We build fire vehicles, and brigades ask us for a tracked firefighting robot with a water monitor, a winch and an arm. It goes into tunnels, scrapyards and halls with gas bottles, where no crew may go.

1. Volume: 40 a year.
2. Water: 2,000 l/min, as jet or fog, from 10 bar at a Storz B inlet. Aim 60° to each side, and from 5° below level to 70° up. Waterway good for 16 bar; allow 2,000 N of jet thrust.
3. Size ready to travel: 1,700 mm long, 1,400 wide, 1,400 high. Our tail lift takes 1,000 kg.
4. Ground: 12 km/h on the flat, 20° slopes, and 150 mm of rubble between the tracks. Traction power 15 kW.
5. Energy: 100 V nominal battery, the most our crews may handle. Two hours at a mean of 3 kW. Two people change it without tools.
6. Pulling: 5,000 N standing free on wet soil, without sliding or tipping; 17,700 N with the tail strapped to a fixed point. Line of 10 m.
7. Towing: 50 mm ball to ISO 1103, with 4,900 N down on it.
8. Handling: 10 kg at 1,300 mm reach; tool flange ISO 9409-1-50-4-M6.
9. Heat: it wets its own outside, with at most 60 l/min.
10. Control: by radio, with a view to all four sides. One stop, on robot and handset, takes power from all that moves.
11. Service: electric units that wear come out without removing monitor or arm.
12. Cost: under €150,000 each to build, and at most €20,000 of tooling in all.
13. Works: we are vehicle body builders in steel and aluminium. We have no moulds or casting patterns, and our mill takes work up to 400 mm long.

## Design

**What has to stay upright**

1. **Load cases.** I design for 850 kg, or 8.34 kN. A jet of 2,000 N turned sideways, 1,058 mm up, tips with 2.1 kNm; the weight holds 8.34 × 0.455 = 3.8 kNm about the middle of one track. On wet soil the tracks grip with perhaps 0.5 × 8.34 = 4.2 kN, less than the 5,000 N pull, so pulling needs an anchor.

**Tracks that leave the belly free**

2. **Triangular rubber tracks, driven at the top.** Wheels would sink and hang up in rubble. A flat track with its sprocket at idler height, 118 mm, would put motors 184 mm across under a belly that must stay clear. With the sprocket at 366 mm the motors lie across the hull above its floor. Each drive reaches 276 mm inward from its seat, leaving 20 mm between the two, and that sets the hull's 540 mm.

3. **Drives.** A 20° slope with 10% rolling resistance asks 8.34 × (0.342 + 0.094) = 3.6 kN, or 240 Nm on each sprocket at 131 mm radius. A bought 7.5 kW motor with a 16:1 planetary reducer gives 480 Nm steadily and 1,050 at peak. A stalled track pulls 8.0 kN, 91 mm from the inner of two taper bearings that stand 24 mm apart; that loads the outer one with 30 kN, of a static rating over 100.

4. **Running gear.** Two rocking bogies a side keep the wheels on uneven ground. Each track frame hangs on two 50 × 50 × 5 box beams. The whole weight on one track gives 8.34 × 0.163 / 2 = 0.68 kNm in each, or 55 MPa. The rear idler is set by a screw. I leave out a recoil spring, so a stone caught in the track loads the frame directly; what idler, screw and belt then bear has still to be worked out.

**Ten bar from hose to nozzle**

5. **DN50 pipe.** Water runs at 14.4 m/s in the 54.3 mm bore. DN65 would lose less, but every swivel bearing, seal and gear would grow with it. The baffle leaves a ring of 910 mm²; 6.7 bar there gives 36.6 m/s and 2,000 l/min. With the losses I estimate 9.5 bar at the coupling.

6. **Monitor axes.** The jet's line crosses both axes, so the drives meet only friction, weight and error. A jet 5 mm off line adds 10 Nm, and some 10 kg at 0.15 m adds 15. Worm gearmotors of 20 Nm through 55:20 gears give about 50 Nm. Planetary motors would need brakes; worms hold by themselves after a stop. The tilt trunnion is closed at its end, so the water's thrust cancels. The pan's thrust bearing sees an estimated 9 kN, of a static rating of 20. A sliding sleeve turns fog into jet; its actuator needs an estimated 880 N of its 1,000.

7. **The guard carries the cooling water.** A separate spray pipe would need its own protection. The 60 mm stainless rail feeds 16 nozzles, which throw 41 l/min in all at 10 bar. Nozzles of 3 l/min would take 16 × 3 × √1.6 = 61 at 16 bar, over the 60 allowed; with openings 14% smaller, these take 52. At 16 bar its 4 mm wall sees 1.6 × 60 / 8 = 12 MPa.

**Pulling without tipping**

8. **Claw and two winch limits.** Ballast would hold too, but costs mass. A toothed blade under the nose digs in 40 mm. I estimate that the tail lifts at 7.5 kN, so the winch's limiter cuts out at 6. With the tail strapped to its anchor eyes, 65 mm below the rope, 17.7 kN tips with only 1.15 kNm. Should the claw take that pull, its cylinder carries 17.7 × 232 / 185 = 22 kN, and it holds 30. If the strap hangs on a single anchor eye, that sees 17,700 / (40 × 12.7) = 35 MPa.

9. **Hitch.** 4,900 N on the ball, 125 mm behind the hull, puts 0.61 kNm into a 50 × 50 × 4 tube, about 60 MPa. The ball comes off by hand, as it stands in the battery's way.

**Arm, battery and hands**

10. **Arm.** Developing our own for 40 a year would break the cost aim, so I buy a UR10. The payload takes 10 × 9.81 × 1.3 = 128 Nm at the shoulder and the links about 130 more, against 330. It stands on the right of the deck, over a welded pedestal.

11. **Battery and stop.** Four modules of 2.2 kWh give 8.8 / 3 = 2.9 hours. The pack slides out at the rear after two star knobs. Its face ends 1 mm above the pack's floor, as one that reached down to the belly would hang 11 mm below it and catch on a table; the 6 mm slot under the face opens into the drained hull. The stop opens one contactor for traction and arm and another for the 24 V drives. Brakes and worms hold, and the main valve shuts in 9 s on its own capacitor.

12. **Access and cables.** Inverters and main fuses leave by side hatches, converters and compressor on a rear drawer, and the fans with the rear hatch. Where no driver reaches a unit's far ears, they slide under hooks. Cables pass walls in grommets; the monitor head's leads run in a conduit and the arm's through its hollow joints. The hull is vented and drained, so each unit is sealed by itself.

**Making forty a year without moulds**

- Hull and track frames: S355 plate, laser-cut, folded and welded. Holes in the tub place the frame pads.
- Body: folded aluminium and mild steel. Moulded plastic panels would use up the tooling money.
- Guard: bent stainless tube with saddled ends. Its bolt holes are 14 mm for M8, since a welded frame this long strays.
- Bearing seats: bored after welding. A 744 mm track frame doesn't fit the mill, so idlers and bogies are separate weldments under 250 mm.
- Monitor: turned stainless swivels and milled 6061 housings, hard anodised. The plate under them is faced after welding.
- Wheels: turned 6061.
- Bought: tracks, drives, winch, arm, valves, couplings and electric units.

**Assembly and service**

1. Weld and coat hull, frames and guard.
2. Fit the shelf's electrics and the claw.
3. Fit drives and sprockets; hang each track frame on two dowels while its screws go in.
4. Slide on the track, fit the outer wheels, tension, and close the cover.
5. Fit the deck, then inverters, drawer and lids as in service.
6. Fit waterway, upper housing, guard and winch, then the inlet, whose coupling stands behind the rear rail.
7. Fit roof pipe, bonnet, sensors and antennas, then monitor and arm; slide in the battery.

**Check against the brief**

- Flow at 10 bar, as jet and as fog: to be tested; half a bar in hand is thin. If it falls short, the stem's nuts must open the baffle's ring.
- Aim: met, ±75° and −10 to 80°.
- Jet thrust: met against tipping, 2.1 kNm of 3.8; the monitor's swivels and tower are to be tested under it.
- 16 bar: pipe wall at 16 MPa; joints to be pressure-tested.
- Size: met, 1,530 × 1,230 × 1,200 mm with the monitor level. Raised, the nozzle reaches about 1,380.
- Mass: not shown. I design for 850 kg of the tail lift's 1,000; the pieces' weights have to be summed before release.
- Speed, slope and power: met, 15 km/h, 480 Nm against 240, 2 × 7.5 kW.
- Rubble: met, 165 mm under the hitch tube.
- Energy: met, 2.9 hours at 100 V.
- Battery change: missed. It takes no tools, but the modules alone weigh 54 kg. That is 27 kg each before the case is counted, too much to lift safely, so a wheeled table, hooked to the hull at the bay's height, must take the pack as it slides out. Its hooks, its stand on uneven ground and its way over the hitch tube, whose top lies only 11 mm below the pack, have still to be worked out; then the change is to be tried with two people.
- Free pull: 6 kN by the limiter; the claw's hold in wet soil is to be tested. It can't bite concrete, where the tail must be strapped. It must also bear the nose: the front idlers hang 10 mm clear, and settling on them pitches the hull 2.4°, while the winch stops at 2°. Idler height and stop angle must be matched.
- Strapped pull: met only on the first rope layer, with some 9 m out. On a full drum the winch gives only about half of it. Winches are rated on the first layer, where 365 Nm at a radius of 20.5 mm give 17.8 kN; for a full pull the robot must therefore stand some 9 m off, as nearer loads get less. Whether that will do is still to be asked of the buyer; if not, the winch must be stronger.
- Line: met, but only just: of 11 m, five turns left on the drum take 0.6 and the way to the nose 0.2, so 10.2 m reach out.
- Towing: the tube sees about 60 MPa; the bought ball's own rating for 4,900 N down is to be confirmed.
- Arm: load met, about 260 of 330 Nm, with the flange asked for. But a UR10 is only IP54 and rated to 50 °C, so it needs a cover against spray and heat, which isn't in the model yet.
- Own cooling: met, with 41 l/min at 10 bar and 52 at 16. Its coverage and its flow at 16 bar are to be tested.
- Control: cameras on four sides and on the monitor; radio range and the stop circuit to be tested. The stop is a miss as drawn: fans, drain pump and compressor keep their power, and must move behind the drive contactor. The main valve's last 9 s need the buyer's consent, which isn't in.
- Service: to be tried. Monitor and arm should stay on, but the inverters' screws lie under the skirts, and drawer, main contactor, control board and buffer battery need the roof pipe, upper housing and left skirt off first.
- Cost: not costed; build and tooling have both to be priced before release. The bought arm, folded body and lack of moulds serve it.

The model that follows doesn't have the battery table, the arm's cover or the stop's changed wiring yet, and I won't release the robot without them.

design.py (build123d, millimetres) builds the pieces and their assembly, and ends with product, the parts list, where each made piece names the folder of its shop programs. Its other words: bodies: what moves as one, the first standing still; joins: how the copies of a body hold; joints: a tree, each at 0 in the pose drawn; stops: copies that meet at the end of a range; loops: pins that close a linkage; couples: gears, screws, belts and cables; rolls: how it runs on the floor; cables: drawn only; order: each copy with the way it comes from, and how far; show: about six seconds of the product at work; along: threaded on before the wire is fixed; bends: pressed aside as the other moves; digs: goes into the ground; yearly: how many are made in a year; spec: the ratings, loads, sizes and flows of such a product; drives: what moves each axis; tools: tool points with their payload. Part 1 of 6:

FILE: design.py
"""Tracked firefighting robot with roof monitor, winch, ground claw and six-axis arm.

The nose points to -y and the robot's left is +x. Hull, guard and body pieces are drawn about the vehicle's datum,
on the floor under the hull, 100 ahead of its middle; track pieces about the track's middle plane; the rest about their own axes.
"""

import math
from contextlib import contextmanager
from typing import NamedTuple

from build123d import *


X, Y, Z = Vector(1, 0, 0), Vector(0, 1, 0), Vector(0, 0, 1)
SIDES = (-1, 1)
SIDE_NAME = {-1: "right", 1: "left"}

# Stock gauges
T2, T3, T5, T6, T8, T10, T13 = 2.28, 3.04, 4.76, 6.35, 7.94, 9.53, 12.7
BEND_8, BEND_10 = 15, 18  # inside radii that these gauges bear
FIT_UP = 0.1  # play between pieces that are welded
SEAT_GRIP = 0.02  # interference of a bearing in its N7 seat

# Tracks and running gear; pairs are (y, z)
TRACK_X, TRACK_W, BELT_T, BAR_H, TRACK_LINKS = 455, 300, 10, 18, 38
LUG_W, LUG_H = 94, 20
SPROCKET, SPROCKET_R, SPROCKET_TEETH = (-92, 366), 126, 13
SPROCKET_W, SPROCKET_PILOT, SPROCKET_PCD = 70, 60, 96
IDLER_D, ROAD_D, WHEEL_W, WHEEL_GAP, WHEEL_WEB = 180, 120, 35, 100, 20
ROAD_Z = BAR_H + BELT_T + ROAD_D / 2
FRONT_IDLER, REAR_IDLER = (-368, 128), (439, BAR_H + BELT_T + IDLER_D / 2)
BOGIE_Y, BOGIE_Z, BOGIE_SPAN = (-130, 170), 160, 150
FRAME_LOW, BOGIE_ROCK = 128, 7.2  # a bogie rocks until an axle housing meets the frame's lower edge; its wheel is then 7 from the idler
HOUSING_L, AXLE_D = 94, 20


class Hub(NamedTuple):
    """What a pair of wheels runs on: its bearings, the housing's outside and bore, and the shoulders of axle and wheel."""

    bearing: tuple
    outside: float
    bore: float
    shoulder: float
    boss: float


ROAD_HUB = Hub((20, 47, 14), 60, 41, 26, 28)  # 6204-2RS
IDLER_HUB = Hub((25, 52, 20.6), 68, 46, 32, 32)  # 3205-2RS: a stalled track and the weight put 8.5 kN on each, of a static rating of 14.3
HUB_GRIP, HUB_FLOAT = 0.01, 0.3  # a hub's seats are J7 and deeper than its bearings, so the wheel bolts clamp the inner rings without loading the balls
FORK_PLAY = 0.8  # of an idler's fork on the frame; four coats take 0.3 of it, and the bolts draw in the rest
FRAME_W, ARM_GAP, BOSS_D, BOSS_L, BUSH_D, PIN_D = 60, 71.2, 40, 66, 25, 20
PIN_PLAY, BUSH_GRIP, BUSH_PLAY = 0.8, 0.07, 0.1  # end play of a pin; interference and running play of a bush
OUTRIGGER, OUTRIGGER_Y, OUTRIGGER_Z = 50, (-260, 170), 255
PAD_SIZE, PAD_Z, PAD_HOLES = (110, 74), 265, (80, 48)
FRAME_DOWEL, DOWEL_PLAY, DOWEL_OUT, DRIVER_HOLE = (12, 30), 0.5, 12, 13
IDLER_BOLTS = ((-322, 182), (-290, 156))
TENSION_BOLTS, TENSION_BAR, JACK_Y, JACK_L = ((290, 180), (348, 180)), (158, 202), 335, 100
GUIDE, GUIDE_Y, GUIDE_PLAY = (70, 12), (303, 331), 0.3  # the bars under and over a tension cheek
COVER_X, COVER_CREASE = 160, 215
COVER_POSTS, COVER_STAY, POST_PILOT, COVER_HOLE = ((-199, 230), (100, 230), (255, 230)), (-160, 400), 12, 7.6
COVER_WINDOW = ((-123, 252), (232, 252), (-62, 428))
SEAT_D, SEAT_T, SPIGOT_D, DRIVE_PCD, DRIVE_FLANGE, DRIVE_RATIO = 256, 16, 210, 233, 12, 16

# Hull: vented and drained, so each electric unit in it has a sealed case of its own
HULL_X, HULL_FRONT, HULL_REAR, BELLY, DECK, DECK_X = 270, -440, 640, 215, 637, 495
FLOOR, INSIDE_X, TUB_BEND = BELLY + T6, HULL_X - T6, 15
HULL_TOP = DECK - T8
WALL_TOP, INSIDE_FRONT, INSIDE_REAR = HULL_TOP - T10, HULL_FRONT + T10, HULL_REAR - T8
SHELF, SHELF_FRONT, BULKHEAD_Y = 508, -270, 50
SHELF_UNDER = SHELF - T6
OPENING_X, LID_X, TRAY_Y, LID_Y = 158, 185, (34, 390), (-432, -324)  # service openings in the deck
TRAY_X = (-168, -67)  # the tray covers the rear opening's right side, and the service lid the rest
DRAWER_X, DRAWER_Y, DRAWER_LIP, DRAWER_BEND, DRAWER_TOP = 222, (350, 615), (100, 550), 8, SHELF + T6
REAR_HATCH_X, REAR_HATCH_Z, REAR_FACE = 262, (494, 624), HULL_REAR + T5
TRAY_TOP = DECK + T6
PEDESTAL_X, PEDESTAL_Y, PEDESTAL_Z = 440, (205, 400), 525
SIDE_CAMERA, REAR_CAMERA_Z, SIDE_LAMP = (283, 585), 570, (424, 580)
HATCH_Y, HATCH_Z, HATCH_LAP = (-255, 200), (502, 618), (20, 12)  # it reaches down behind the track, so that an inverter passes
FAN_X, FAN_Z, FAN_PITCH, DRAIN_Y = 180, 568, 82.5, -372
HITCH, HITCH_Y, HITCH_PIN_Y, HITCH_HOLE, BALL_Y = 50, (40, 690), 670, 12.5, 765

# Battery
PACK_X, PACK_FRONT, PACK_Z, PACK_RAIL, PACK_BEND, BAY_TOP = 215, 86, (FLOOR + 5, 440), (30, 5), 4, 465
RIM_W, RIM_FRONT, RIM_BACK, GASKET, GASKET_SQUEEZED = 18, PACK_FRONT - 14, 15, 3, 2
RIM_TOP, MODULE_Z = PACK_Z[1] + T13, PACK_Z[0] + T3 + T8
PACK_RAIL_L = HULL_REAR - PACK_FRONT - 20
MODULE, MODULE_AT, TERMINAL_X = (180, 200, 170), ((-100, 282), (100, 282), (100, 512), (-100, 512)), 60
PLUG_Z, KNOB_AT, FRONT_GRIP_Z, CHARGE_AT, VENT_AT = 390, (244, 400), 300, (128, 424), (-128, 424)

# Claw and its electric cylinder
CLAW_PIVOT, CLAW_X, CLAW_TIP, CLAW_Z, CLAW_W = (-130, 192), 170, -478, 192, 540
RAM_TOP, RAM_FOOT, RAM_EYE, RAM_STROKE = (-345, 560), (-330, 238), 30, 150
RAM_PIN_D, RAM_EYE_D, RAM_HOLE = 16, 36, 16.3  # the lugs are reamed loose and welded on a jig's pin, so their holes have its play
BOOT_Y, BOOT_D, BOOT_FLANGE, BOOT_PCD, BOOT_SQUEEZED = -333, 96, 140, 124, 2.5

# Guard
RAIL_D, LOOP_D, TUBE_D, STRUT_D, TUBE_WALL = 60, 52, 42, 38, 4
RAIL_R, LOOP_R, TUBE_R, HOOP_R = 100, 60, 55, 90
RAIL_X, RAIL_Z, RAIL_JOINT = 520, DECK + T10 + RAIL_D / 2, 20
NOSE_CORNER, SIDE_CORNER = Vector(165, -680, 616), Vector(RAIL_X, -140, RAIL_Z)
REAR_CORNER, TAIL_CORNER = Vector(RAIL_X, 440, RAIL_Z), Vector(340, 720, RAIL_Z)
LOOP_POST, LOOP_HEEL, LOOP_TOP, LOOP_JOINT, LOOP_Z = 110, 262, 478, 200, 354  # along the rail's slanting side
REAR_LOOP = ((103, RAIL_Z), (103, 553), (500, 378))
REAR_STRUT = ((376, RAIL_Z), 305)
HOOP_X, HOOP_FOOT, HOOP_PATH = 165, 288, ((-412, 766), (-185, 903), (40, 929), (495, 929), (495, DECK + T10))  # its rear leg stands outside the sweep of the arm's shoulder
NOSE_X, NOSE_Y, NOSE_Z, NOSE_STRUT_X, NOSE_STRUT_Z = 161, -674, 272, 90, 246
CRADLE_X, CRADLE_Z, LAMP_Y, LAMP_Z, LAMP_X = 135, 360, -634, 532, 74
LAMP_BRACKET_X, LAMP_BRACKET_Z, WORK_LAMP, CAMERA, BEZEL_Y = 132, (482, 576), (76, 44, 30), (58, 38), -660
WINCH_Y, WINCH_Z, WINCH_HOLES, ROPE_OUT, ROPE_DRUM = -530, 420, (124, 76), Vector(0, -712, 412), 83
ROPE_D = 6  # four layers on a core of 35; it breaks at 36 kN, twice the winch's full pull
# On its claw the robot would lift its tail at 7.5 kN, so the winch's limiter cuts out at 6. The full 17.7 kN are released from the
# handset for a tail that is strapped back by its anchor eyes: 65 under the rope, they leave 1.2 kNm of tipping against 3.4 of weight.
# At either setting the vehicle controller stops the winch when the hull has pitched 2 degrees since the pull began.
FREE_PULL, FULL_PULL = 6000, 17700
ANCHOR_AT, ANCHOR_R, ANCHOR_LAP, ANCHOR_HOLE = (676, 350), 30, 80, 20  # for a 2 t shackle
RAIL_FEET = ((RAIL_X - 32, -80), (RAIL_X - 32, 165), (200, 688))
GUARD_HOLE = 14  # for M8: the welded guard may stray 3 each way. It is drawn to the front wall first, and then down on its feet

# Upper body
BODY_X, BODY_FRONT, BODY_SEAM, BODY_REAR = 130, -322, -76, 400
BODY_LOW, BODY_EAVE, ROOF, ROOF_X = 765, 935, 967, 95
SKIRT_X, SKIRT_KNEE, SKIRT_FRONT = 200, 715, -400
BONNET_TOP, BONNET_KNEE, BONNET_FALL = Vector(110, -324, 838), Vector(90, -632, 688), 0.7
BONNET_SEAM, SEAM_GAP = (-500, -424), 2  # the y of the seam with the cowl, in the middle and at the wings' edges
SENSOR_X, SENSOR_FRONT, SENSOR_Z, SENSOR_PITCH = BODY_X - T2, -366, (843, 931), 126
ANTENNA, ANTENNA_FOOT, ANTENNA_TOP = (309, 636), 812, 1139

# Waterway, DN50 pipe
PIPE_D, PIPE_WALL, PIPE_Z, TEE, SHORT_R, LONG_R = 60.3, 3, 760, 64, 51, 76
PIPE_DRAIN_Y, VALVE_Y, VALVE_L, SPRAY_Y, SUPPORT_Y, OUTLET_Y = 10, 150, 100, 290, 495, 585
INLET_Y = 748  # the coupling's head stands behind the rear rail, so that the hose's half and a spanner go all round it
INLET_FLANGE, INLET_PCD, INLET_SPIGOT = (106, 12), 84, 2  # the inlet is screwed on after the guard
INLET_JOINT = OUTLET_Y + TEE + INLET_FLANGE[1]
STAND_Y, ROOF_PIPE_Z, ROOF_PIPE_END, STAND_FLANGE = -130, 1030, 15, (96, 12)

# Monitor
PAN_Y, TILT_Z, PLATE_Z, PLATE_X, PLATE_Y = -245, 1058, 875, 114, (-312, -78)
TILT_Y = PAN_Y - 2 * SHORT_R
SWIVEL_BEARING, WATER_BORE = (60, 78, 10), 50  # 6812-2RS
THRUST_BEARING = (60, 78, 14)  # 3812-2RS, the pan's upper one: 4.6 kN of water and 5.5 kN of jet count as 9 kN, of a static rating of 20
THRUST_SEAT_D = THRUST_BEARING[1] - 0.01  # J7, so that its thin rings keep their play
GEAR_MODULE, GEAR_TEETH, PINION_TEETH, GEAR_W, BACKLASH = 2, 55, 20, 16, 0.12
GEAR_CENTRES = GEAR_MODULE * (GEAR_TEETH + PINION_TEETH) / 2
CASE_X, CASE_Y, CASE_H, LID_H, LID_STEP = (-65, 112), 65, 48, 45, (47, 10)
SPINDLE_Z, BARREL_X, BARREL_R, BARREL_FRONT = 961, 47, 48, 62
NOZZLE_L, NOZZLE_D, NOZZLE_PCD, SLEEVE_D, SLEEVE_AT, SLEEVE_L, SLEEVE_TRAVEL = 222, 66, 80, 98, 151, 82, 20
GEARMOTOR_EARS, TILT_BRACKET_X, TILT_SPACERS = 72, 77, ((-52, 38), (-52, -38))

# Arm: a bought UR10; its foot takes four M8 on a 170 circle, its flange is ISO 9409-1-50-4-M6
# The ranges are the joints' own; the controller's safety planes keep the links off the hoop, the body and the monitor.
ARM_AT, ARM_YAW, ARM_BASE, ARM_UPPER, ARM_FORE, ARM_PCD = (-410, 315), -4, 181, 613, 572, 170
FORE_RISE, WRIST_LEAN, ELBOW_BEND, FLANGE_L, ARM_RATIO = 15, 34, 57, 34, 101


class Joint(NamedTuple):
    """A joint of the arm: barrel radius, centre to output face, centre to back, stub radius and length, cap height and slant, and the blend of barrel and stub."""

    r: float
    neck: float
    back: float
    stub_r: float
    stub: float
    cap: float
    slant: float
    blend: float


LARGE, MIDDLE, SMALL = Joint(75, 88, 88, 71, 88, 32, 15, 10), Joint(58, 61, 82, 55, 80, 24, 0, 0), Joint(45, 58, 62, 43, 58, 24, 8, 8)


class Unit(NamedTuple):
    """A cased electric unit: width, length, height, its places (x, y, z), and the height of its cooling fins."""

    w: float
    l: float
    h: float
    at: tuple
    fins: float = 0


# Electric units
INVERTER = Unit(150, 180, 70, ((-152, -115, SHELF), (152, -115, SHELF)), 20)
# What wears or blows comes out with the deck left on: inverters and main fuses by the side hatches, the fans with the rear hatch,
# compressor and converters on their drawer, board and buffer battery under the service lid, and the main contactor under the tray.
CONTACTOR, MAIN_FUSE = Unit(56, 60, 60, ((-91, 160, SHELF),)), Unit(56, 70, 36, ((-203, 145, SHELF),))
BUFFER, DRIVE_CONTACTOR = Unit(80, 160, 95, ((104, 165, SHELF),)), Unit(66, 130, 60, ((198, 160, SHELF),))
BOARD_BOX, BOX_WALL, BOX_LID, BOX_SOCKETS = Unit(124, 230, 76, ((0, 185, SHELF),)), 3, 4, (100, 33, 69)
CONVERTER_24, CONVERTER_48 = Unit(140, 200, 65, ((0, 500, DRAWER_TOP),), 22), Unit(120, 160, 60, ((155, 500, DRAWER_TOP),), 18)
COMPRESSOR = Unit(130, 160, 95, ((-148, 480, DRAWER_TOP),))
DRAWER_UNITS = {"Converter 24 V": CONVERTER_24, "Converter 48 V": CONVERTER_48, "Compressor": COMPRESSOR}
ARM_CONTROLLER = Unit(180, 470, 170, ((354, 225, DECK),), 10)  # the arm maker's box of 168 x 451 x 150 in a sealed case, on the deck across from the arm
CONTROLLER, RADIO = Unit(84, 120, 42, ((-109, 126, TRAY_TOP),), 8), Unit(84, 100, 38, ((-109, 304, TRAY_TOP),))
VIDEO_COMPUTER, DRAIN_PUMP = Unit(100, 150, 55, ((48, -150, DECK),), 16), Unit(70, 70, 100, ((-112, DRAIN_Y, FLOOR),))
JUNCTION, PACK_MANAGER = Unit(60, 70, 44, ((-62, -156, DECK),)), Unit(240, 50, 70, ((-60, 131, MODULE_Z),))
MANAGER_POSTS, SOCKET_X, SOCKET_Z, SOCKET_L = (-165, -130, -16, 16), 16, 22, 16
CELL_MODULE = Unit(*MODULE, tuple((x, y, MODULE_Z) for x, y in MODULE_AT))
UNIT_EAR, UNIT_FOOT = 12, 4
HOOK, HOOK_REACH, HOOK_PLAY = (14, 12), 7, 0.3  # length and height of a toe hook's body, its reach over an ear, and the play under it
BOARD, BOARD_HOLES, BOARD_Y, BOARD_BOSS = (100, 200, 2.4), (90, 190), BOARD_BOX.at[0][1], (9, 14)
BOARD_Z = SHELF + BOARD_BOSS[1]
PLUG_COLUMNS = {-40: ("bus", "monitor", "front lamps", "side lamps", "fans", "compressor", "rear lamps", "pump"), 40: ("drive", "pan", "claw", "main valve", "winch", "spray valve", "flashers", "supply")}
BOARD_PLUGS = {name: (x, 21 * (k - 3.5)) for x, names in PLUG_COLUMNS.items() for k, name in enumerate(names)}
# The box's sealed sockets, in rows: at which end, and how high
SOCKET_ROWS = {(-1, 60): ("monitor", "bus", "pan", "main valve", "spray valve", "flashers"), (-1, 42): ("front lamps", "pump", "claw", "winch", "drive", "supply"), (1, 60): ("compressor", "side lamps", "fans", "rear lamps")}
BOX_PORTS = {name: (end, 17 * (k - (len(names) - 1) / 2), z) for (end, z), names in SOCKET_ROWS.items() for k, name in enumerate(names)}

# Screws: pitch, core hole, clearance hole, and head diameter, head height and key by standard.
# Every machine screw goes in with medium thread lock, unless it or its nut locks itself.
PITCH = {4: 0.7, 5: 0.8, 6: 1, 8: 1.25, 10: 1.5, 12: 1.75}
CORE = {4: 3.3, 5: 4.2, 6: 5, 8: 6.8, 10: 8.5, 12: 10.2}
CLEARANCE = {4: 4.5, 5: 5.5, 6: 6.6, 8: 9, 10: 11, 12: 13.5}
HEADS = {
    "ISO4762": {4: (7, 4, 3), 5: (8.5, 5, 4), 6: (10, 6, 5), 8: (13, 8, 6), 10: (16, 10, 8)},
    "ISO10642": {5: (11.2, 3.1, 3), 8: (17.92, 4.96, 5)},
    "ISO7380": {4: (7.6, 2.2, 2.5), 5: (9.5, 2.75, 3), 6: (10.5, 3.3, 4)},
    "ISO4017": {6: (10, 4), 8: (13, 5.3), 10: (16, 6.4), 12: (18, 7.5)},
}
CLINCH = {5: (6.4, 8.7, 2), 6: (8.7, 11, 4)}  # shank, body and height of a self-clinching nut
NUTS = {"ISO4032 M10": (10, 16, 8.4), "ISO10511 M10": (10, 16, 8.4), "ISO4032 M12": (12, 18, 10.8), "ISO4035 M12": (12, 18, 6)}
STUD_D, STUD_HOLE, STUD_FLATS = 12, 12.5, 10.8  # the stud that fixes a lamp, camera or antenna
WASHERS, WASHER_T = {8: (8.4, 23), 10: (10.5, 28)}, 4  # DIN 6340, hardened


class Port(NamedTuple):
    """A weld-in socket for a fitting: thread, pitch, the tube's hole, length, how far it stands out, and its copper washer's outside and thickness."""

    d: float
    pitch: float
    hole: float
    length: float
    proud: float
    washer: float
    seal: float


SPRAY_PORT, FEED_PORT = Port(10, 1, 20, 10, 0, 16, 1), Port(16, 1.5, 25, 16, 10, 22, 1.5)


# ---------------------------------------------------------------- drawing helpers


def facing(at, way, across=None):
    """The place at a point, with its z along way and its x along across."""
    return Location(Plane(tuple(at), x_dir=across, z_dir=way))


def polar(r, degrees):
    return r * math.cos(math.radians(degrees)), r * math.sin(math.radians(degrees))


def circle_of(d, count, first=0):
    return [polar(d / 2, first + 360 * k / count) for k in range(count)]


def corners_of(w, h):
    return [(i * w / 2, j * h / 2) for i in SIDES for j in SIDES]


def mirrored(p):
    return Vector(-p.X, p.Y, p.Z)


def both_sides(half):
    """A whole outline from its half at positive x."""
    return [*half, *((-p[0], *p[1:]) for p in reversed(half))]


def rounded(face, corners):
    for at, r in corners:
        face = face.fillet_2d(r, [face.vertices().sort_by_distance(at)[0]])
    return face


def outline(points, plane=Plane.XY):
    """A face through (u, v) or (u, v, corner radius)."""
    face = rounded(Face(Wire.make_polygon([p[:2] for p in points])), [(p[:2], p[2]) for p in points if len(p) > 2])
    return plane * (face if face.normal_at().Z > 0 else -face)


def across_y(y):
    """The plane of (x, z) at y, facing forward."""
    return Plane.XZ.offset(-y)


def rod(a, b, d):
    a, b = Vector(a), Vector(b)
    return Solid.make_cylinder(d / 2, (b - a).length, Plane(a, z_dir=b - a))


def block(x0, x1, y0, y1, z0, z1):
    return Solid.make_box(abs(x1 - x0), abs(y1 - y0), abs(z1 - z0), Plane((min(x0, x1), min(y0, y1), min(z0, z1))))


def ring(bore, outside, z0, z1):
    return [(bore / 2, z0), (outside / 2, z0), (outside / 2, z1), (bore / 2, z1)]


def turn(section):
    """Revolves a section of (radius, z) about Z."""
    revolve(outline(section, Plane.XZ), Axis.Z)


def cut(*solids):
    add(list(solids), mode=Mode.SUBTRACT)


def holes(points, way, d, depth=20):
    """Holes through a wall, reaching depth to each side of their points."""
    cut(*(rod(Vector(p) - way * depth, Vector(p) + way * depth, d) for p in points))


def stud_holes(points, way, across=X, depth=20):
    """Holes with two flats, in which a stud can't turn."""
    half = STUD_FLATS / 2 + 0.15
    cut(*(facing(p, way, across) * (rod(-Z * depth, Z * depth, STUD_HOLE) & block(-half, half, -STUD_D, STUD_D, -depth, depth)) for p in points))


def tapped(points, way, d, depth):
    """Blind threads that open toward way, with the core hole and the drill's point below them."""
    core, bottom = CORE[d] / 2, depth + 2 * PITCH[d]
    hole = Solid.revolve(outline([(0, 0), (d / 2, 0), (d / 2, -depth), (core, -depth), (core, -bottom), (0, -bottom - 0.6 * core)], Plane.XZ), 360, Axis.Z)
    cut(*(facing(p, way) * hole for p in points))


class Screws(NamedTuple):
    """A set of like screws: the points under their heads, and the way the heads face (one for all, or one each)."""

    standard: str
    d: float
    length: float
    points: list
    way: object

    def spots(self):
        return [(Vector(p), self.way if isinstance(self.way, Vector) else self.way[k]) for k, p in enumerate(self.points)]

    def flipped(self, side):
        """The same set on that side of the robot."""
        return self if side > 0 else self._replace(points=[mirrored(p) for p, _ in self.spots()], way=[mirrored(w) for _, w in self.spots()])

    def paired(self):
        spots = self.flipped(-1).spots() + self.spots()
        return self._replace(points=[p for p, _ in spots], way=[w for _, w in spots])


def cleared(*sets):
    cut(*(rod(p + w * 0.5, p - w * s.length, CLEARANCE[s.d]) for s in sets for p, w in s.spots()))


def threaded(*sets):
    """Threads right through a wall."""
    cut(*(rod(p, p - w * (s.length + 4), s.d) for s in sets for p, w in s.spots()))


def clinched(*sets):
    """Holes for the shanks of self-clinching nuts."""
    cut(*(rod(p, p - w * s.length, CLINCH[s.d][0]) for s in sets for p, w in s.spots()))


def folded(facets, outward, t, r):
    """Sheet of thickness t behind flat facets. Each is (corners, parent): the first lies square to outward, and
    each other is folded from its parent, with inside radius r, along its first two corners. A fourth number rounds a corner."""
    corners = [[Vector(*tuple(p)[:3]) for p in points] for points, _ in facets]
    faces = [rounded(Face(Wire.make_polygon(c)), [(p[:3], p[3]) for p in map(tuple, points) if len(p) > 3]) for c, (points, _) in zip(corners, facets)]
    normals, bends = [faces[0].normal_at() * math.copysign(1, faces[0].normal_at().dot(outward))], []
    for k, (_, parent) in list(enumerate(facets))[1:]:
        a, along, n = corners[k][0], (corners[k][1] - corners[k][0]).normalized(), normals[parent]
        u, v = ((w - along * w.dot(along)).normalized() for w in (a - faces[parent].center(), faces[k].center() - a))
        angle, axis = u.get_angle(v), u.cross(v).normalized()
        normals.append(n.rotate(Axis((0, 0, 0), axis), angle))
        radius = r + t if v.dot(n) < 0 else -r
        back = abs(radius) * math.tan(math.radians(angle / 2))
        faces[parent] = faces[parent].split(Plane(a - u * back, z_dir=-u))
        faces[k] = faces[k].split(Plane(a + v * back, z_dir=v))
        bends.append((k, parent, a - u * back, a + v * back, along, Axis(a - u * back - n * radius, axis), angle))
    solids = [Solid.extrude(face, -n * t) for face, n in zip(faces, normals)]
    for k, parent, start, end, along, axis, angle in bends:
        spans = [[(Vector(q) - o).dot(along) for q in faces[i].vertices() if (Vector(q) - o).cross(along).length < 0.001] for i, o in ((parent, start), (k, end))]
        p, q, inward = start + along * max(map(min, spans)), start + along * min(map(max, spans)), -normals[parent] * t
        solids.append(Solid.revolve(Face(Wire.make_polygon([p, q, q + inward, p + inward])), angle, axis))
    return solids[0].fuse(*solids[1:], tol=0.0001).clean()


def folded_strip(profile, lo, hi, plane, outward, t, r):
    """Folded sheet of one profile (u, v) on the plane, from lo to hi along the plane's normal."""
    at = lambda p, w: plane.from_local_coords((*p, w))
    return folded([([at(a, lo), at(a, hi), at(b, hi), at(b, lo)], k - 1) for k, (a, b) in enumerate(zip(profile, profile[1:]))], outward, t, r)


def bent(points, d, wall, r):
    """Tube or rod along straights through the points, with bends of radius r."""
    with BuildLine() as path:
        FilletPolyline(*points, radius=r) if len(points) > 2 else Line(*points)
    plane = Plane(points[0], z_dir=points[1] - points[0])
    section = Face(Wire.make_circle(d / 2, plane), [Wire.make_circle(d / 2 - wall, plane)] if wall else [])
    return Solid.sweep(section, path.wire())


class Notch(NamedTuple):
    """The saddle in a tube's end: a point on the other tube's axis, that axis, and the hole saw's diameter."""

    at: Vector
    along: Vector
    d: float

    def solid(self):
        return rod(self.at - self.along * 70, self.at + self.along * 70, self.d)


def involute(teeth):
    """A spur gear's outline with a tooth on +x."""
    pitch = GEAR_MODULE * teeth / 2
    base, root, tip = pitch * math.cos(math.radians(20)), pitch - 1.25 * GEAR_MODULE, pitch + GEAR_MODULE
    inv = lambda r: math.tan(math.acos(base / r)) - math.acos(base / r)
    half = lambda r: math.degrees((math.pi * GEAR_MODULE / 2 - BACKLASH) / (2 * pitch) + inv(pitch) - inv(max(r, base)))
    radii, edges = (root, pitch - 0.3 * GEAR_MODULE, tip), []
    for k in range(teeth):
        a, b = 360 * k / teeth, 360 * (k + 1) / teeth
        edges += [
            Edge.make_three_point_arc(*(polar(r, a - half(r)) for r in radii)),
            Edge.make_three_point_arc(polar(tip, a - half(tip)), polar(tip, a), polar(tip, a + half(tip))),
            Edge.make_three_point_arc(*(polar(r, a + half(r)) for r in reversed(radii))),
            Edge.make_three_point_arc(polar(root, a + half(root)), polar(root, (a + b) / 2), polar(root, b - half(root))),
        ]
    return Face(Wire(edges))


# ---------------------------------------------------------------- places worked out from the sizes

SLANT = Vector(SIDE_CORNER.X - NOSE_CORNER.X, SIDE_CORNER.Y - NOSE_CORNER.Y, 0)
SLANT_OUT = SLANT.normalized().cross(Z)
SLANT_RAIL = (SIDE_CORNER - NOSE_CORNER).normalized()
TAIL_RAIL = (TAIL_CORNER - REAR_CORNER).normalized()
SLANT_PLANE = Plane((NOSE_CORNER.X, NOSE_CORNER.Y, 0), x_dir=SLANT, z_dir=SLANT_OUT)


def on_slant(s, z=None):
    """The point s along the rail's slanting side, on the rail's axis or at height z."""
    p = NOSE_CORNER + (SIDE_CORNER - NOSE_CORNER) * (s / SLANT.length)
    return p if z is None else Vector(p.X, p.Y, z)


def mid_bend(a, b, c, r):
    """The middle of the bend at b, and the way out of it."""
    u, v = (b - a).normalized(), (c - b).normalized()
    out = (u - v).normalized()
    return b - out * r * (1 / math.cos(math.radians(u.get_angle(v) / 2)) - 1), out


def low_point(a, b, c, r, lean):
    """The lowest point of the bend at b, and a way out of it that leans inboard from straight down."""
    middle, out = mid_bend(a, b, c, r)
    square = (b - a).cross(c - b).normalized()
    down, inboard = polar(1, lean)
    return middle - out * r + (square * square.Z - Z).normalized() * r, -Vector(square.X, square.Y).normalized() * math.copysign(inboard, square.X) - Z * down


def on_crease(y):
    return BONNET_TOP + (BONNET_KNEE - BONNET_TOP) * ((y - BONNET_TOP.Y) / (BONNET_KNEE.Y - BONNET_TOP.Y))


def on_bonnet(x, y):
    """The point of the bonnet's skin over (x, y): its middle facet, or a wing."""
    crease = on_crease(y)
    return Vector(x, y, crease.Z - BONNET_FALL * max(abs(x) - crease.X, 0))


def unit_screws(unit):
    """Two screws in a narrow unit's ears, four in a wide one's."""
    edge = 6 if unit.w == BOARD_BOX.w else 12  # the box's stand beside its sockets
    across = (0,) if unit.w < 90 else (edge - unit.w / 2, unit.w / 2 - edge)
    return Screws("ISO4762", 5, 10, [(x + u, y + j * (unit.l + UNIT_EAR) / 2, z + UNIT_FOOT) for x, y, z in unit.at for u in across for j in SIDES], Z)


HALF_FRONT_RAIL = [Vector(RAIL_X, RAIL_JOINT, RAIL_Z), SIDE_CORNER, NOSE_CORNER]
HALF_REAR_RAIL = [Vector(RAIL_X, RAIL_JOINT, RAIL_Z), REAR_CORNER, TAIL_CORNER]
NOSE_BEND, NOSE_OUT = mid_bend(mirrored(NOSE_CORNER), NOSE_CORNER, SIDE_CORNER, RAIL_R)
REAR_BEND, REAR_OUT = mid_bend(*HALF_REAR_RAIL, RAIL_R)
HALF_NOSE_FRAME = [Vector(NOSE_X, NOSE_Y, NOSE_BEND.Z), Vector(NOSE_X, NOSE_Y, NOSE_Z)]

# The guard's tubes on the left; those on the right are their mirror images
FRONT_RAIL_PATH = HALF_FRONT_RAIL + [mirrored(p) for p in reversed(HALF_FRONT_RAIL)]
REAR_RAIL_PATH = HALF_REAR_RAIL + [mirrored(p) for p in reversed(HALF_REAR_RAIL)]
NOSE_FRAME_PATH = HALF_NOSE_FRAME + [mirrored(p) for p in reversed(HALF_NOSE_FRAME)]
POST_PATH = [on_slant(LOOP_POST) - Z * 20, on_slant(LOOP_POST, LOOP_Z), on_slant(LOOP_JOINT, LOOP_Z)]
BRACE_PATH = [on_slant(LOOP_TOP), on_slant(LOOP_HEEL, LOOP_Z), on_slant(LOOP_JOINT, LOOP_Z)]
REAR_LOOP_PATH = [*(Vector(RAIL_X, y, z) for y, z in REAR_LOOP), REAR_CORNER + TAIL_RAIL * 150]
LOOP_FALL = (REAR_LOOP_PATH[2] - REAR_LOOP_PATH[1]).normalized()
on_rear_loop = lambda y: REAR_LOOP_PATH[1] + LOOP_FALL * ((y - REAR_LOOP[1][0]) / LOOP_FALL.Y)
STRUT_PATH = [Vector(RAIL_X, *REAR_STRUT[0]), on_rear_loop(REAR_STRUT[1])]
HOOP_TUBE_PATH = [on_slant(HOOP_FOOT), *(Vector(HOOP_X, y, z) for y, z in HOOP_PATH)]
BACK_PLATE_Y = HULL_FRONT - T8
NOSE_STRUT_PATH = [Vector(0, NOSE_Y, NOSE_Z), Vector(0, BACK_PLATE_Y, NOSE_STRUT_Z)]
NOSE_NOTCH = Notch(NOSE_BEND + Z * 0.4, (X + SLANT_RAIL).normalized(), RAIL_D + 1)
NOSE_NOTCHES = [NOSE_NOTCH, Notch(mirrored(NOSE_NOTCH.at), mirrored(NOSE_NOTCH.along), NOSE_NOTCH.d)]
POST_NOTCHES, BRACE_NOTCHES = [Notch(on_slant(LOOP_POST), SLANT_RAIL, RAIL_D)], [Notch(BRACE_PATH[0], SLANT_RAIL, RAIL_D)]
REAR_LOOP_NOTCHES = [Notch(REAR_LOOP_PATH[0], Y, RAIL_D), Notch(REAR_LOOP_PATH[-1], TAIL_RAIL, RAIL_D)]
STRUT_NOTCHES = [Notch(STRUT_PATH[0], Y, RAIL_D), Notch(STRUT_PATH[1], LOOP_FALL, TUBE_D)]
HOOP_NOTCHES, NOSE_STRUT_NOTCHES = [Notch(HOOP_TUBE_PATH[0], SLANT_RAIL, RAIL_D)], [Notch(NOSE_STRUT_PATH[0], X, TUBE_D)]

# Spray nozzles on the left: a point on the tube's axis, and the way out
FRONT_SPRAYS = [(NOSE_BEND, Vector(NOSE_OUT.X, NOSE_OUT.Y).normalized()), (on_slant(242), SLANT_OUT), (on_slant(560), SLANT_OUT)]
REAR_SPRAYS = [(Vector(RAIL_X, 250, RAIL_Z), X), (REAR_BEND, REAR_OUT), (Vector(120, TAIL_CORNER.Y, RAIL_Z), Y)]
LOOP_SPRAYS = [(on_rear_loop(205), X), (on_rear_loop(385), X)]
FEED_AT = Vector(80, TAIL_CORNER.Y - RAIL_D / 2, RAIL_Z)
# Drain valves at the guard's low points: behind the nose plate, and under each rear loop's inner side
NOSE_DRAINS, LOOP_DRAINS = [(Vector(0, NOSE_CORNER.Y, NOSE_CORNER.Z), Vector(0, *polar(1, -30)))], [low_point(*REAR_LOOP_PATH[1:], TUBE_R, 45)]

# Screws of hull, guard and body; a set on the left stands for both sides
PAD_X = HULL_X + T13
DRIVE_X = HULL_X + SEAT_T
DRIVE_SCREWS = Screws("ISO10642", 8, 25, [(DRIVE_X + DRIVE_FLANGE, SPROCKET[0] + u, SPROCKET[1] + v) for u, v in circle_of(DRIVE_PCD, 8, 22.5)], X)  # flush beside the belt's edge
SPROCKET_SCREWS = Screws("ISO4762", 10, 90, [(TRACK_X + SPROCKET_W / 2, SPROCKET[0] + u, SPROCKET[1] + v) for u, v in circle_of(SPROCKET_PCD, 8, 22.5)], X)
FRAME_SCREWS = Screws("ISO4762", 10, 20, [(PAD_X + T10, y + u, PAD_Z + v) for y in OUTRIGGER_Y for u, v in corners_of(*PAD_HOLES)], X)
DECK_SCREWS = Screws("ISO4762", 8, 16, [(HULL_X - 22, y, DECK) for y in (-415, -220, -20, 180, 380, 590)], Z).paired()
HATCH_SCREWS = Screws("ISO7380", 5, 8, [(HULL_X + T2, y, z) for y in (HATCH_Y[0] + 10, HATCH_Y[1] - 10) for z in (HATCH_Z[0] + 16, HATCH_Z[1] - 16)], X)
FOOT_SCREWS = Screws("ISO4017", 8, 25, [(x, y, DECK + T10 + WASHER_T) for x, y in (*((x - 18, y) for x, y in RAIL_FEET[:2]), (RAIL_FEET[2][0], RAIL_FEET[2][1] - 18), (HOOP_X + 40, HOOP_PATH[-1][0]))], Z).paired()
NOSE_SCREWS = Screws("ISO4017", 8, 20, [(x, BACK_PLATE_Y - WASHER_T, z) for x in (-90, 0, 90) for z in (325, 390)], -Y)
WINCH_SCREWS = Screws("ISO4017", 8, 20, [(u, WINCH_Y + v, CRADLE_Z - T8) for u, v in corners_of(*WINCH_HOLES)], -Z)
FAIRLEAD_SCREWS = Screws("ISO4762", 8, 16, [(50, NOSE_Y + 34, CRADLE_Z - T8)], -Z).paired()
CHEEK_SCREWS = Screws("ISO7380", 4, 8, [p - SLANT_OUT * (LOOP_D / 2 + T2) for p in (on_slant(LOOP_POST, 450), on_slant(LOOP_POST, 555), *(BRACE_PATH[1] + (BRACE_PATH[0] - BRACE_PATH[1]) * f for f in (0.3, 0.7)))], -SLANT_OUT)
PANEL_X = RAIL_X + 12
PANEL_TABS = [STRUT_PATH[0] + (STRUT_PATH[1] - STRUT_PATH[0]) * f for f in (0.3, 0.62)]
STRUT_AFT = X.cross(STRUT_PATH[1] - STRUT_PATH[0]).normalized()
PANEL_SCREWS = Screws("ISO7380", 5, 10, [p + STRUT_AFT * 40 + X * (PANEL_X - RAIL_X) for p in PANEL_TABS], X)
TOWER_SCREWS = Screws("ISO4762", 8, 16, [(PLATE_X + 32, y, DECK + T8) for y in (-306, -180, -50)], Z).paired()
SUPPORT_SCREWS = Screws("ISO4762", 8, 20, [(75, SUPPORT_Y + 46, DECK + T10)], Z).paired()
TRAY_SCREWS = Screws("ISO4762", 6, 16, [(TRAY_X[1] - u, y, TRAY_TOP) for u in (11, 45) for y in (TRAY_Y[0] + 8, TRAY_Y[1] - 8)], Z)  # inside the right skirt
SERVICE_SCREWS = Screws("ISO7380", 6, 10, [(x, y, DECK + T2) for x in (TRAY_X[1] + 15, LID_X - 14) for y in (TRAY_Y[0] + 8, TRAY_Y[1] - 8)], Z)
DRAWER_SCREWS = Screws("ISO4762", 6, 12, [(x, DRAWER_Y[0] + 10, DRAWER_TOP) for x in (-50, 100)], Z)  # under the service lid
REAR_HATCH_SCREWS = Screws("ISO7380", 6, 12, [(REAR_HATCH_X - 15, REAR_FACE, z) for z in (REAR_HATCH_Z[0] + 26, REAR_HATCH_Z[1] - 26)], Y).paired()
LIP_SCREWS = Screws("ISO7380", 6, 12, [(DRAWER_LIP[0] - 60, REAR_FACE, DRAWER_LIP[1] - 13)], Y).paired()
# Where no driver reaches a unit's ears, they slide under toe hooks
INVERTER_SCREWS = unit_screws(INVERTER)._replace(points=[p for p in unit_screws(INVERTER).points if abs(p[0]) > INVERTER.at[1][0]])
VIDEO_SCREWS = unit_screws(VIDEO_COMPUTER)._replace(points=[p for p in unit_screws(VIDEO_COMPUTER).points if p[1] > VIDEO_COMPUTER.at[0][1]])
DECK_LID_SCREWS = Screws("ISO7380", 6, 10, [(LID_X - 14, y, DECK + T2) for y in (LID_Y[0] + 26, LID_Y[1] - 16)], Z).paired()
PEDESTAL_SCREWS = Screws("ISO4762", 6, 16, [(-HULL_X - T10, sum(PEDESTAL_Y) / 2 + v, PEDESTAL_Z - 8) for v in (-70, 0, 70)], -X)
BOOT_SCREWS = Screws("ISO4762", 5, 12, [(u, BOOT_Y + v, FLOOR + BOOT_SQUEEZED + T3) for u, v in circle_of(BOOT_PCD, 4, 45)], Z)
COVER_SCREWS = Screws("ISO10642", 5, 12, [(TRACK_X + COVER_X, *p) for p in (*COVER_POSTS, COVER_STAY)], X)  # flush
SKIRT_SCREWS = Screws("ISO7380", 6, 10, [(SKIRT_X + 18, y, DECK + T3) for y in (-370, -120, 120, 370)], Z)
BODY_SCREWS = Screws("ISO7380", 5, 8, [(BODY_X, y, BODY_LOW + 12) for y in (-40, 160, 370)], X)
CHEEK_BODY_SCREWS = Screws("ISO7380", 5, 8, [(BODY_X, y, BODY_LOW + 12) for y in (-270, -110)], X)
SENSOR_SCREWS = Screws("ISO7380", 5, 8, [(BODY_X, -304, z) for z in (867, 912)], X)
RIB_X = BODY_X - T2 - T3
BONNET_SCREWS = Screws("ISO7380", 6, 12, [(BODY_X - T2, y, 736) for y in (-388, -348)], X)
MAST_SCREWS = Screws("ISO4762", 6, 16, [(ANTENNA[0], ANTENNA[1] - v, DECK + T8) for v in (82, 40)], Z)
ARM_SCREWS = Screws("ISO4762", 8, 20, [(ARM_AT[0] + u, ARM_AT[1] + v, DECK + 10) for u, v in circle_of(ARM_PCD, 4, 45)], Z)
FAN_SCREWS = Screws("ISO4762", 4, 30, [(FAN_X + j * FAN_PITCH / 2, HULL_REAR - 25, FAN_Z + j * FAN_PITCH / 2) for j in SIDES], -Y).paired()
BOARD_SCREWS = Screws("ISO4762", 4, 8, [(u, BOARD_Y + v, BOARD_Z + BOARD[2]) for u, v in corners_of(*BOARD_HOLES)], Z)
BOX_POSTS = corners_of(BOARD_BOX.w - 13, BOARD_BOX.l - 13)
BOX_SCREWS = Screws("ISO4762", 4, 12, [(u, BOARD_Y + v, SHELF + BOARD_BOX.h + BOX_LID) for u, v in BOX_POSTS], Z)
RIM_X, RIM_Y = PACK_X - RIM_W / 2, (RIM_FRONT + RIM_W / 2, HULL_REAR - RIM_BACK / 2)
RIM_HOLES = [(s * RIM_X, RIM_Y[0] + (RIM_Y[1] - RIM_Y[0]) * k / 5) for s in SIDES for k in range(6)] + [(k * RIM_X / 2, y) for k in (-1, 0, 1) for y in RIM_Y]
LID_SCREWS = Screws("ISO7380", 5, 12, [(x, y, RIM_TOP + GASKET_SQUEEZED + T3) for x, y in RIM_HOLES], Z)
PLUG_SCREWS = Screws("ISO4762", 5, 10, [(48, PACK_FRONT + T3 + UNIT_FOOT, PLUG_Z)], Y).paired()
SOCKET_SCREWS = Screws("ISO4762", 5, 10, [(48, BULKHEAD_Y - T3 - UNIT_FOOT, PLUG_Z)], -Y).paired()
KNOBS = Screws("DIN6336", 8, 16, [(KNOB_AT[0], HULL_REAR + T5, KNOB_AT[1])], Y).paired()
CASE_HOLES = [(x, j * (CASE_Y - 10)) for x in (CASE_X[0] + 10, CASE_X[1] - 16) for j in SIDES]
CASE_DOWELS = [(62, j * 52) for j in SIDES]
CASE_SCREWS = [Screws("ISO4762", 8, length, [(x, PAN_Y + y, PLATE_Z + CASE_H + h) for x, y in at], Z) for length, h, at in ((100, LID_H - 4, CASE_HOLES[:2]), (70, LID_STEP[1], CASE_HOLES[2:]))]
STAND_HOLES = [polar(41, a) for a in (30, 150, 210, 330)]
STAND_SCREWS = Screws("ISO4762", 6, 25, [(u, STAND_Y + v, PLATE_Z + STAND_FLANGE[1]) for u, v in STAND_HOLES], Z)
INLET_HOLES = [polar(INLET_PCD / 2, a) for a in (30, 150, 210, 330)]
INLET_SCREWS = Screws("ISO4762", 8, 25, [(v, OUTLET_Y + TEE, PIPE_Z + u) for u, v in INLET_HOLES], -Y)

# Cable ways: their places, and last their widths
DECK_WAYS, GROMMET = [(-72, -4, 60), (*ARM_AT, 30), (205, 560, 30), (60, -4, 60), (0, PIPE_DRAIN_Y, 14)], 4
SHELF_WAYS = [(0, -19, 80), (-162, 18, 120), (162, 18, 120)]
WINCH_WAY, LAMP_WAY, SIDE_WAY, DRAIN_WAYS = (135, 470, 28), (-74, 500, 28), (350, 582, 44), ((DRAIN_Y, 480, 12), (-300, 440, 12))
CONDUIT_AT, CONDUIT_D = (-58, -156), 22
AERIAL_WAYS, AERIAL_SLOT = [(RADIO.at[0][0] + s * SOCKET_X, TRAY_TOP + SOCKET_Z, 12) for s in SIDES], 6


# ---------------------------------------------------------------- hull


def make_tub():
    with BuildPart() as tub:
        add(folded_strip([(-HULL_X, WALL_TOP), (-HULL_X, BELLY), (HULL_X, BELLY), (HULL_X, WALL_TOP)], -HULL_REAR, -HULL_FRONT, Plane.XZ, -X, T6, TUB_BEND))
        holes([(s * HULL_X, *SPROCKET) for s in SIDES], X, SPIGOT_D + 10.4)
        holes([(s * HULL_X, *SIDE_WAY[:2]) for s in SIDES], X, SIDE_WAY[2] + GROMMET)
        with BuildSketch(Plane.YZ):  # service openings behind the hatches
            with Locations((sum(HATCH_Y) / 2, sum(HATCH_Z) / 2)):
                RectangleRounded(HATCH_Y[1] - HATCH_Y[0] - 2 * HATCH_LAP[0], HATCH_Z[1] - HATCH_Z[0] - 2 * HATCH_LAP[1], 12)
        extrude(amount=HULL_X, both=True, mode=Mode.SUBTRACT)
        holes([(0, BOOT_Y, BELLY)], Z, BOOT_D)  # the claw's cylinder reaches through the floor
        for y, z, d in DRAIN_WAYS:
            holes([(-HULL_X, y, z)], X, d + GROMMET)
        holes([(s * HULL_X, y, PAD_Z) for s in SIDES for y in OUTRIGGER_Y], X, FRAME_DOWEL[0] + 2 * FIT_UP)  # these place the frame pads
        threaded(HATCH_SCREWS.paired(), PEDESTAL_SCREWS, BOOT_SCREWS, unit_screws(DRAIN_PUMP))
    return tub.part


def wall_outline(top):
    return both_sides([(INSIDE_X - FIT_UP, FLOOR, TUB_BEND + 2), (INSIDE_X - FIT_UP, top)])


def make_front_wall():
    with BuildPart() as wall:
        extrude(outline(wall_outline(WALL_TOP), across_y(HULL_FRONT)), -T10)
        with BuildSketch(across_y(HULL_FRONT)):  # air inlet, sheltered by the bonnet
            with Locations((-120, 565), (120, 565)), GridLocations(0, 20, 1, 4):
                SlotOverall(130, 10)
        extrude(amount=-T10, mode=Mode.SUBTRACT)
        for x, z, d in (WINCH_WAY, LAMP_WAY):
            holes([(x, HULL_FRONT, z)], Y, d + GROMMET)
        threaded(NOSE_SCREWS)
    return wall.part


def make_rear_wall():
    """Open below for the battery, and above for the drawer."""
    x = PACK_X + 16
    with BuildPart() as wall:
        extrude(outline(wall_outline(WALL_TOP), across_y(HULL_REAR)), T8)
        for opening in ([(x, FLOOR), (x, BAY_TOP, 8)], [(x, SHELF, 8), (x, WALL_TOP)]):
            extrude(outline(both_sides(opening), across_y(HULL_REAR)), T8, mode=Mode.SUBTRACT)
        threaded(REAR_HATCH_SCREWS, KNOBS)
    return wall.part


def make_rear_hatch():
    """Carries the two fans, the rear camera and its lamps, and holds the drawer's lip."""
    with BuildPart() as hatch:
        extrude(outline(both_sides([(REAR_HATCH_X, z, 8) for z in REAR_HATCH_Z]), across_y(REAR_FACE)), T5)
        with BuildSketch(across_y(REAR_FACE)):
            with Locations((-FAN_X, FAN_Z), (FAN_X, FAN_Z)), GridLocations(0, 16, 1, 5):
                SlotOverall(64, 8)
        extrude(amount=T5, mode=Mode.SUBTRACT)
        stud_holes([(x, HULL_REAR, REAR_CAMERA_Z) for x in (-LAMP_X, 0, LAMP_X)], Y)
        cleared(REAR_HATCH_SCREWS, LIP_SCREWS)
        threaded(FAN_SCREWS)
    return hatch.part


def make_drawer():
    """Slides out at the rear with the compressor and both converters, once their plugs are pulled under the service lid."""
    (front, rear), (x, top) = DRAWER_Y, DRAWER_LIP
    floor = [(u, y, SHELF, *r) for u, y, *r in both_sides([(DRAWER_X, front, 10), (DRAWER_X, rear, 10), (x, rear), (x, HULL_REAR)])]
    lip = [(-x, HULL_REAR, SHELF), (x, HULL_REAR, SHELF), (x, HULL_REAR, top, 6), (-x, HULL_REAR, top, 6)]
    with BuildPart() as drawer:
        add(folded([(floor, None), (lip, 0)], -Z, T6, DRAWER_BEND))
        with BuildSketch(Plane.XY.offset(SHELF)):
            for unit in DRAWER_UNITS.values():
                with Locations(unit.at[0][:2]):
                    RectangleRounded(unit.w - 40, unit.l - 30, 12)
        extrude(amount=T6, mode=Mode.SUBTRACT)
        cleared(DRAWER_SCREWS)
        threaded(LIP_SCREWS, *map(unit_screws, DRAWER_UNITS.values()))
    return drawer.part


def make_toe_hook():
    """Welded down behind its throat; a unit's ear slides in under its nose from +x."""
    (length, height), gap = HOOK, UNIT_FOOT + HOOK_PLAY
    with BuildPart() as hook:
        extrude(outline([(-length, 0), (0, 0), (0, gap), (HOOK_REACH - 2, gap), (HOOK_REACH, gap + 1), (HOOK_REACH, height, 3), (-length, height, 3)], Plane.XZ), T8 / 2, both=True)
    return hook.part


def make_bulkhead():
    """Between the motors and the battery. The battery's front grip passes through it, and notches at its foot let water run to the pump."""
    with BuildPart() as wall:
        extrude(outline(wall_outline(SHELF_UNDER), across_y(BULKHEAD_Y)), T3)
        cut(block(-36, 36, BULKHEAD_Y - 10, BULKHEAD_Y + 10, PLUG_Z - 21, PLUG_Z + 21))
        with BuildSketch(across_y(BULKHEAD_Y)):
            with Locations((0, FRONT_GRIP_Z)):
                SlotOverall(240, 28)
            with Locations((0, FLOOR)), GridLocations(180, 0, 3, 1):
                Circle(20)
        extrude(amount=T3, mode=Mode.SUBTRACT)
        clinched(SOCKET_SCREWS)
    return wall.part


def make_shelf():
    """Carries the power electrics."""
    with BuildPart() as shelf:
        add(block(FIT_UP - INSIDE_X, INSIDE_X - FIT_UP, SHELF_FRONT, INSIDE_REAR, SHELF_UNDER, SHELF))
        with BuildSketch(Plane.XY.offset(SHELF_UNDER)):
            for x, y, w in SHELF_WAYS:
                with Locations((x, y)):
                    SlotOverall(w, 44)
        extrude(amount=T6, mode=Mode.SUBTRACT)
        threaded(INVERTER_SCREWS, DRAWER_SCREWS, *map(unit_screws, (CONTACTOR, MAIN_FUSE, BUFFER, DRIVE_CONTACTOR, BOARD_BOX)))
    return shelf.part

def make_deck_frame():
    with BuildPart() as frame:
        with BuildSketch(Plane.XY.offset(WALL_TOP)):
            with Locations((0, (HULL_FRONT + HULL_REAR) / 2)):
                Rectangle(2 * HULL_X, HULL_REAR - HULL_FRONT)
                RectangleRounded(2 * HULL_X - 76, HULL_REAR - HULL_FRONT - 40, 15, mode=Mode.SUBTRACT)
        extrude(amount=T10)
        threaded(DECK_SCREWS)
    return frame.part


def make_hull_rib():
    """Stands inside each frame pad, and leads the track's moment into floor and shelf."""
    inner, wall = PACK_X + PACK_RAIL[1] + 2, INSIDE_X - FIT_UP
    with BuildPart() as rib:
        extrude(outline([(inner, FLOOR), (wall, FLOOR, TUB_BEND + 2), (wall, SHELF_UNDER), (inner, SHELF_UNDER)], Plane.XZ), T13 / 2, both=True)
    return rib.part


SEAT_BORE = SPIGOT_D + 0.6
SEAT_SECTION = [(SEAT_BORE / 2, -T6), (SPIGOT_D / 2 + 5, -T6), (SPIGOT_D / 2 + 5, 0), (SEAT_D / 2, 0), (SEAT_D / 2, SEAT_T - 1), (SEAT_D / 2 - 1, SEAT_T), (SEAT_BORE / 2 + 1, SEAT_T), (SEAT_BORE / 2, SEAT_T - 1)]


def make_drive_seat():
    """Takes the reducer's spigot of 210, with play for what the welding draws."""
    with BuildPart() as seat:
        turn(SEAT_SECTION)
        holes(circle_of(DRIVE_PCD, 8, 22.5), Z, 8)
    return seat.part


def pad(t, hole, dowel):
    with BuildPart() as plate:
        with BuildSketch(Plane.YZ):
            RectangleRounded(*PAD_SIZE, 12)
            Circle(dowel / 2, mode=Mode.SUBTRACT)
            with GridLocations(*PAD_HOLES, 2, 2):
                Circle(hole / 2, mode=Mode.SUBTRACT)
        extrude(amount=t / 2, both=True)
    return plate.part


def make_frame_pad():
    """Welded on a jig bar whose pins stand in the tub's own holes. The track frame hangs on its dowel while the screws are started."""
    return pad(T13, 10, FRAME_DOWEL[0])


def make_battery_rail():
    leg, wall = PACK_RAIL
    with BuildPart() as rail:
        extrude(outline([(0, 0), (leg, 0), (leg, wall), (wall, wall), (wall, leg), (0, leg)], Plane.YZ), PACK_RAIL_L / 2, both=True)
    return rail.part


def make_hitch_receiver():
    with BuildPart() as tube:
        with BuildSketch(across_y(HITCH_Y[1])):
            with Locations((0, BELLY - HITCH / 2)):
                RectangleRounded(HITCH, HITCH, 6)
                RectangleRounded(HITCH - 8, HITCH - 8, 2, mode=Mode.SUBTRACT)
        extrude(amount=HITCH_Y[1] - HITCH_Y[0])
        holes([(0, HITCH_PIN_Y, BELLY - HITCH / 2)], X, HITCH_HOLE, HITCH)
    return tube.part


HITCH_BEAM_L = INSIDE_X - TUB_BEND - HITCH / 2


def make_hitch_beam():
    """Carries the ball's load from the receiver out to the tub's corner."""
    with BuildPart() as tube:
        with BuildSketch(Plane.YZ):
            RectangleRounded(HITCH, HITCH, 6)
            RectangleRounded(HITCH - 8, HITCH - 8, 2, mode=Mode.SUBTRACT)
        extrude(amount=HITCH_BEAM_L / 2, both=True)
    return tube.part


def make_anchor_eye():
    """Lapped on the tub's side at the tail."""
    span = ANCHOR_AT[0] - HULL_REAR + ANCHOR_LAP - ANCHOR_R
    with BuildPart() as eye:
        with BuildSketch(Plane.YZ):
            with Locations((-span / 2, 0)):
                SlotCenterToCenter(span, 2 * ANCHOR_R)
            Circle(ANCHOR_HOLE / 2, mode=Mode.SUBTRACT)
        extrude(amount=T13 / 2, both=True)
    return eye.part


def make_tow_ball():
    """ISO 1103 ball of 50 on a 41 square shank."""
    z = BELLY - HITCH / 2
    with BuildPart() as ball:
        extrude(outline(both_sides([(20.5, z - 20.5, 3), (20.5, z + 20.5, 3)]), across_y(HITCH_Y[1] + 20)), 140)
        add(bent([Vector(0, HITCH_Y[1] + 10, z), Vector(0, BALL_Y, z), Vector(0, BALL_Y, z + 100)], 36, 0, 50))
        add(rod((0, BALL_Y, z + 100), (0, BALL_Y, z + 135), 28))
        with Locations((0, BALL_Y, z + 150)):
            Sphere(25)
        holes([(0, HITCH_PIN_Y, z)], X, HITCH_HOLE, HITCH)
    return ball.part


def make_hatch():
    with BuildPart() as hatch:
        with BuildSketch(Plane.YZ):
            with Locations((sum(HATCH_Y) / 2, sum(HATCH_Z) / 2)):
                RectangleRounded(HATCH_Y[1] - HATCH_Y[0], HATCH_Z[1] - HATCH_Z[0], 5)
        extrude(amount=T2 / 2, both=True)
        holes([(0, y, z) for _, y, z in HATCH_SCREWS.points], X, CLEARANCE[5])
    return hatch.part


def make_deck():
    edge = [(279, HULL_FRONT, 12), (DECK_X, -112, 40), (DECK_X, 440, 40), (330, 690, 30)]
    with BuildPart() as deck:
        extrude(outline(both_sides(edge), Plane.XY.offset(HULL_TOP)), T8)
        for x, y, d in DECK_WAYS:
            holes([(x, y, DECK)], Z, d + GROMMET)
        for (front, rear), lap in ((TRAY_Y, 20), (LID_Y, 10)):
            extrude(outline(both_sides([(OPENING_X, front + lap, 20), (OPENING_X, rear - lap, 20)]), Plane.XY.offset(HULL_TOP)), T8, mode=Mode.SUBTRACT)
        holes([(x, y, DECK) for x, y, _ in INVERTER_SCREWS.points], Z, DRIVER_HOLE)  # the skirts' feet cover them
        cleared(DECK_SCREWS)
        threaded(ARM_SCREWS, FOOT_SCREWS, TOWER_SCREWS, SUPPORT_SCREWS, TRAY_SCREWS, SERVICE_SCREWS, VIDEO_SCREWS, DECK_LID_SCREWS, SKIRT_SCREWS.paired(), MAST_SCREWS.paired(), unit_screws(JUNCTION), unit_screws(ARM_CONTROLLER))
    return deck.part


def deck_cover(x0, x1, t):
    extrude(outline([(x, y, 8) for x, y in ((x0, TRAY_Y[0]), (x1, TRAY_Y[0]), (x1, TRAY_Y[1]), (x0, TRAY_Y[1]))], Plane.XY.offset(DECK)), t)


def make_tray():
    """Carries the vehicle controller and the radio, clear of the board's box. With the service lid off it slides to the left under the pipe, and lifts out."""
    with BuildPart() as tray:
        deck_cover(*TRAY_X, T6)
        cleared(TRAY_SCREWS)
        threaded(*map(unit_screws, (CONTROLLER, RADIO)))
    return tray.part


def make_service_lid():
    """Over the board's box and the buffer battery; it carries nothing, and no lead passes it. With the upper housing and the
    left skirt off it tips up about its right edge, and draws out between the hoop and the arm's controller."""
    with BuildPart() as lid:
        deck_cover(TRAY_X[1] + 1, LID_X, T2)
        cleared(SERVICE_SCREWS)
    return lid.part


def make_deck_lid():
    """Under the bonnet, over the claw's cylinder and the drain pump."""
    with BuildPart() as lid:
        extrude(outline(both_sides([(LID_X, y, 10) for y in LID_Y]), Plane.XY.offset(DECK)), T2)
        cleared(DECK_LID_SCREWS)
    return lid.part


def make_pedestal(side):
    """Stiffens the deck under the arm, and carries a side camera and a lamp."""
    (front, rear), x, root = PEDESTAL_Y, side * PEDESTAL_X, side * (HULL_X + 1)
    web = [(x, front, HULL_TOP), (x, rear, HULL_TOP), (x, rear, PEDESTAL_Z), (x, front, PEDESTAL_Z)]
    gussets = [([(x, y, HULL_TOP), (x, y, PEDESTAL_Z), (root, y, PEDESTAL_Z - 20), (root, y, HULL_TOP)], 0) for y in PEDESTAL_Y]
    with BuildPart() as pedestal:
        add(folded([(web, None), *gussets], X * side, T5, 6))
        stud_holes([(x, *SIDE_CAMERA)], X, Y)
        stud_holes([(side * (SIDE_LAMP[0] - 16), front, SIDE_LAMP[1])], Y)
    return pedestal.part


def make_pedestal_bar():
    """Screws the foot of the arm's pedestal to the hull."""
    front, rear = PEDESTAL_Y
    with BuildPart() as bar:
        add(block(-HULL_X, -HULL_X - T10, front + T5 + FIT_UP, rear - T5 - FIT_UP, PEDESTAL_Z - 22, PEDESTAL_Z + 20))
        cleared(PEDESTAL_SCREWS)
    return bar.part


# ---------------------------------------------------------------- claw but for its edge

# With the teeth 232 under the pivot and a lever of 185, even the winch's full pull puts only 22 kN on the cylinder, which holds 30.
CLAW_HEEL = CLAW_PIVOT[0] - BOSS_D / 2


def lug(points, hole):
    with BuildPart() as plate:
        extrude(outline(points, Plane.YZ), T8 / 2, both=True)
        holes([(0, 0, 0)], X, hole)
    return plate.part


def make_claw_lug():
    up = BELLY - CLAW_PIVOT[1]
    return lug([(-24, up), (-24, -22, 20), (20, -22, 20), (60, up - 10), (60, up)], PIN_D)
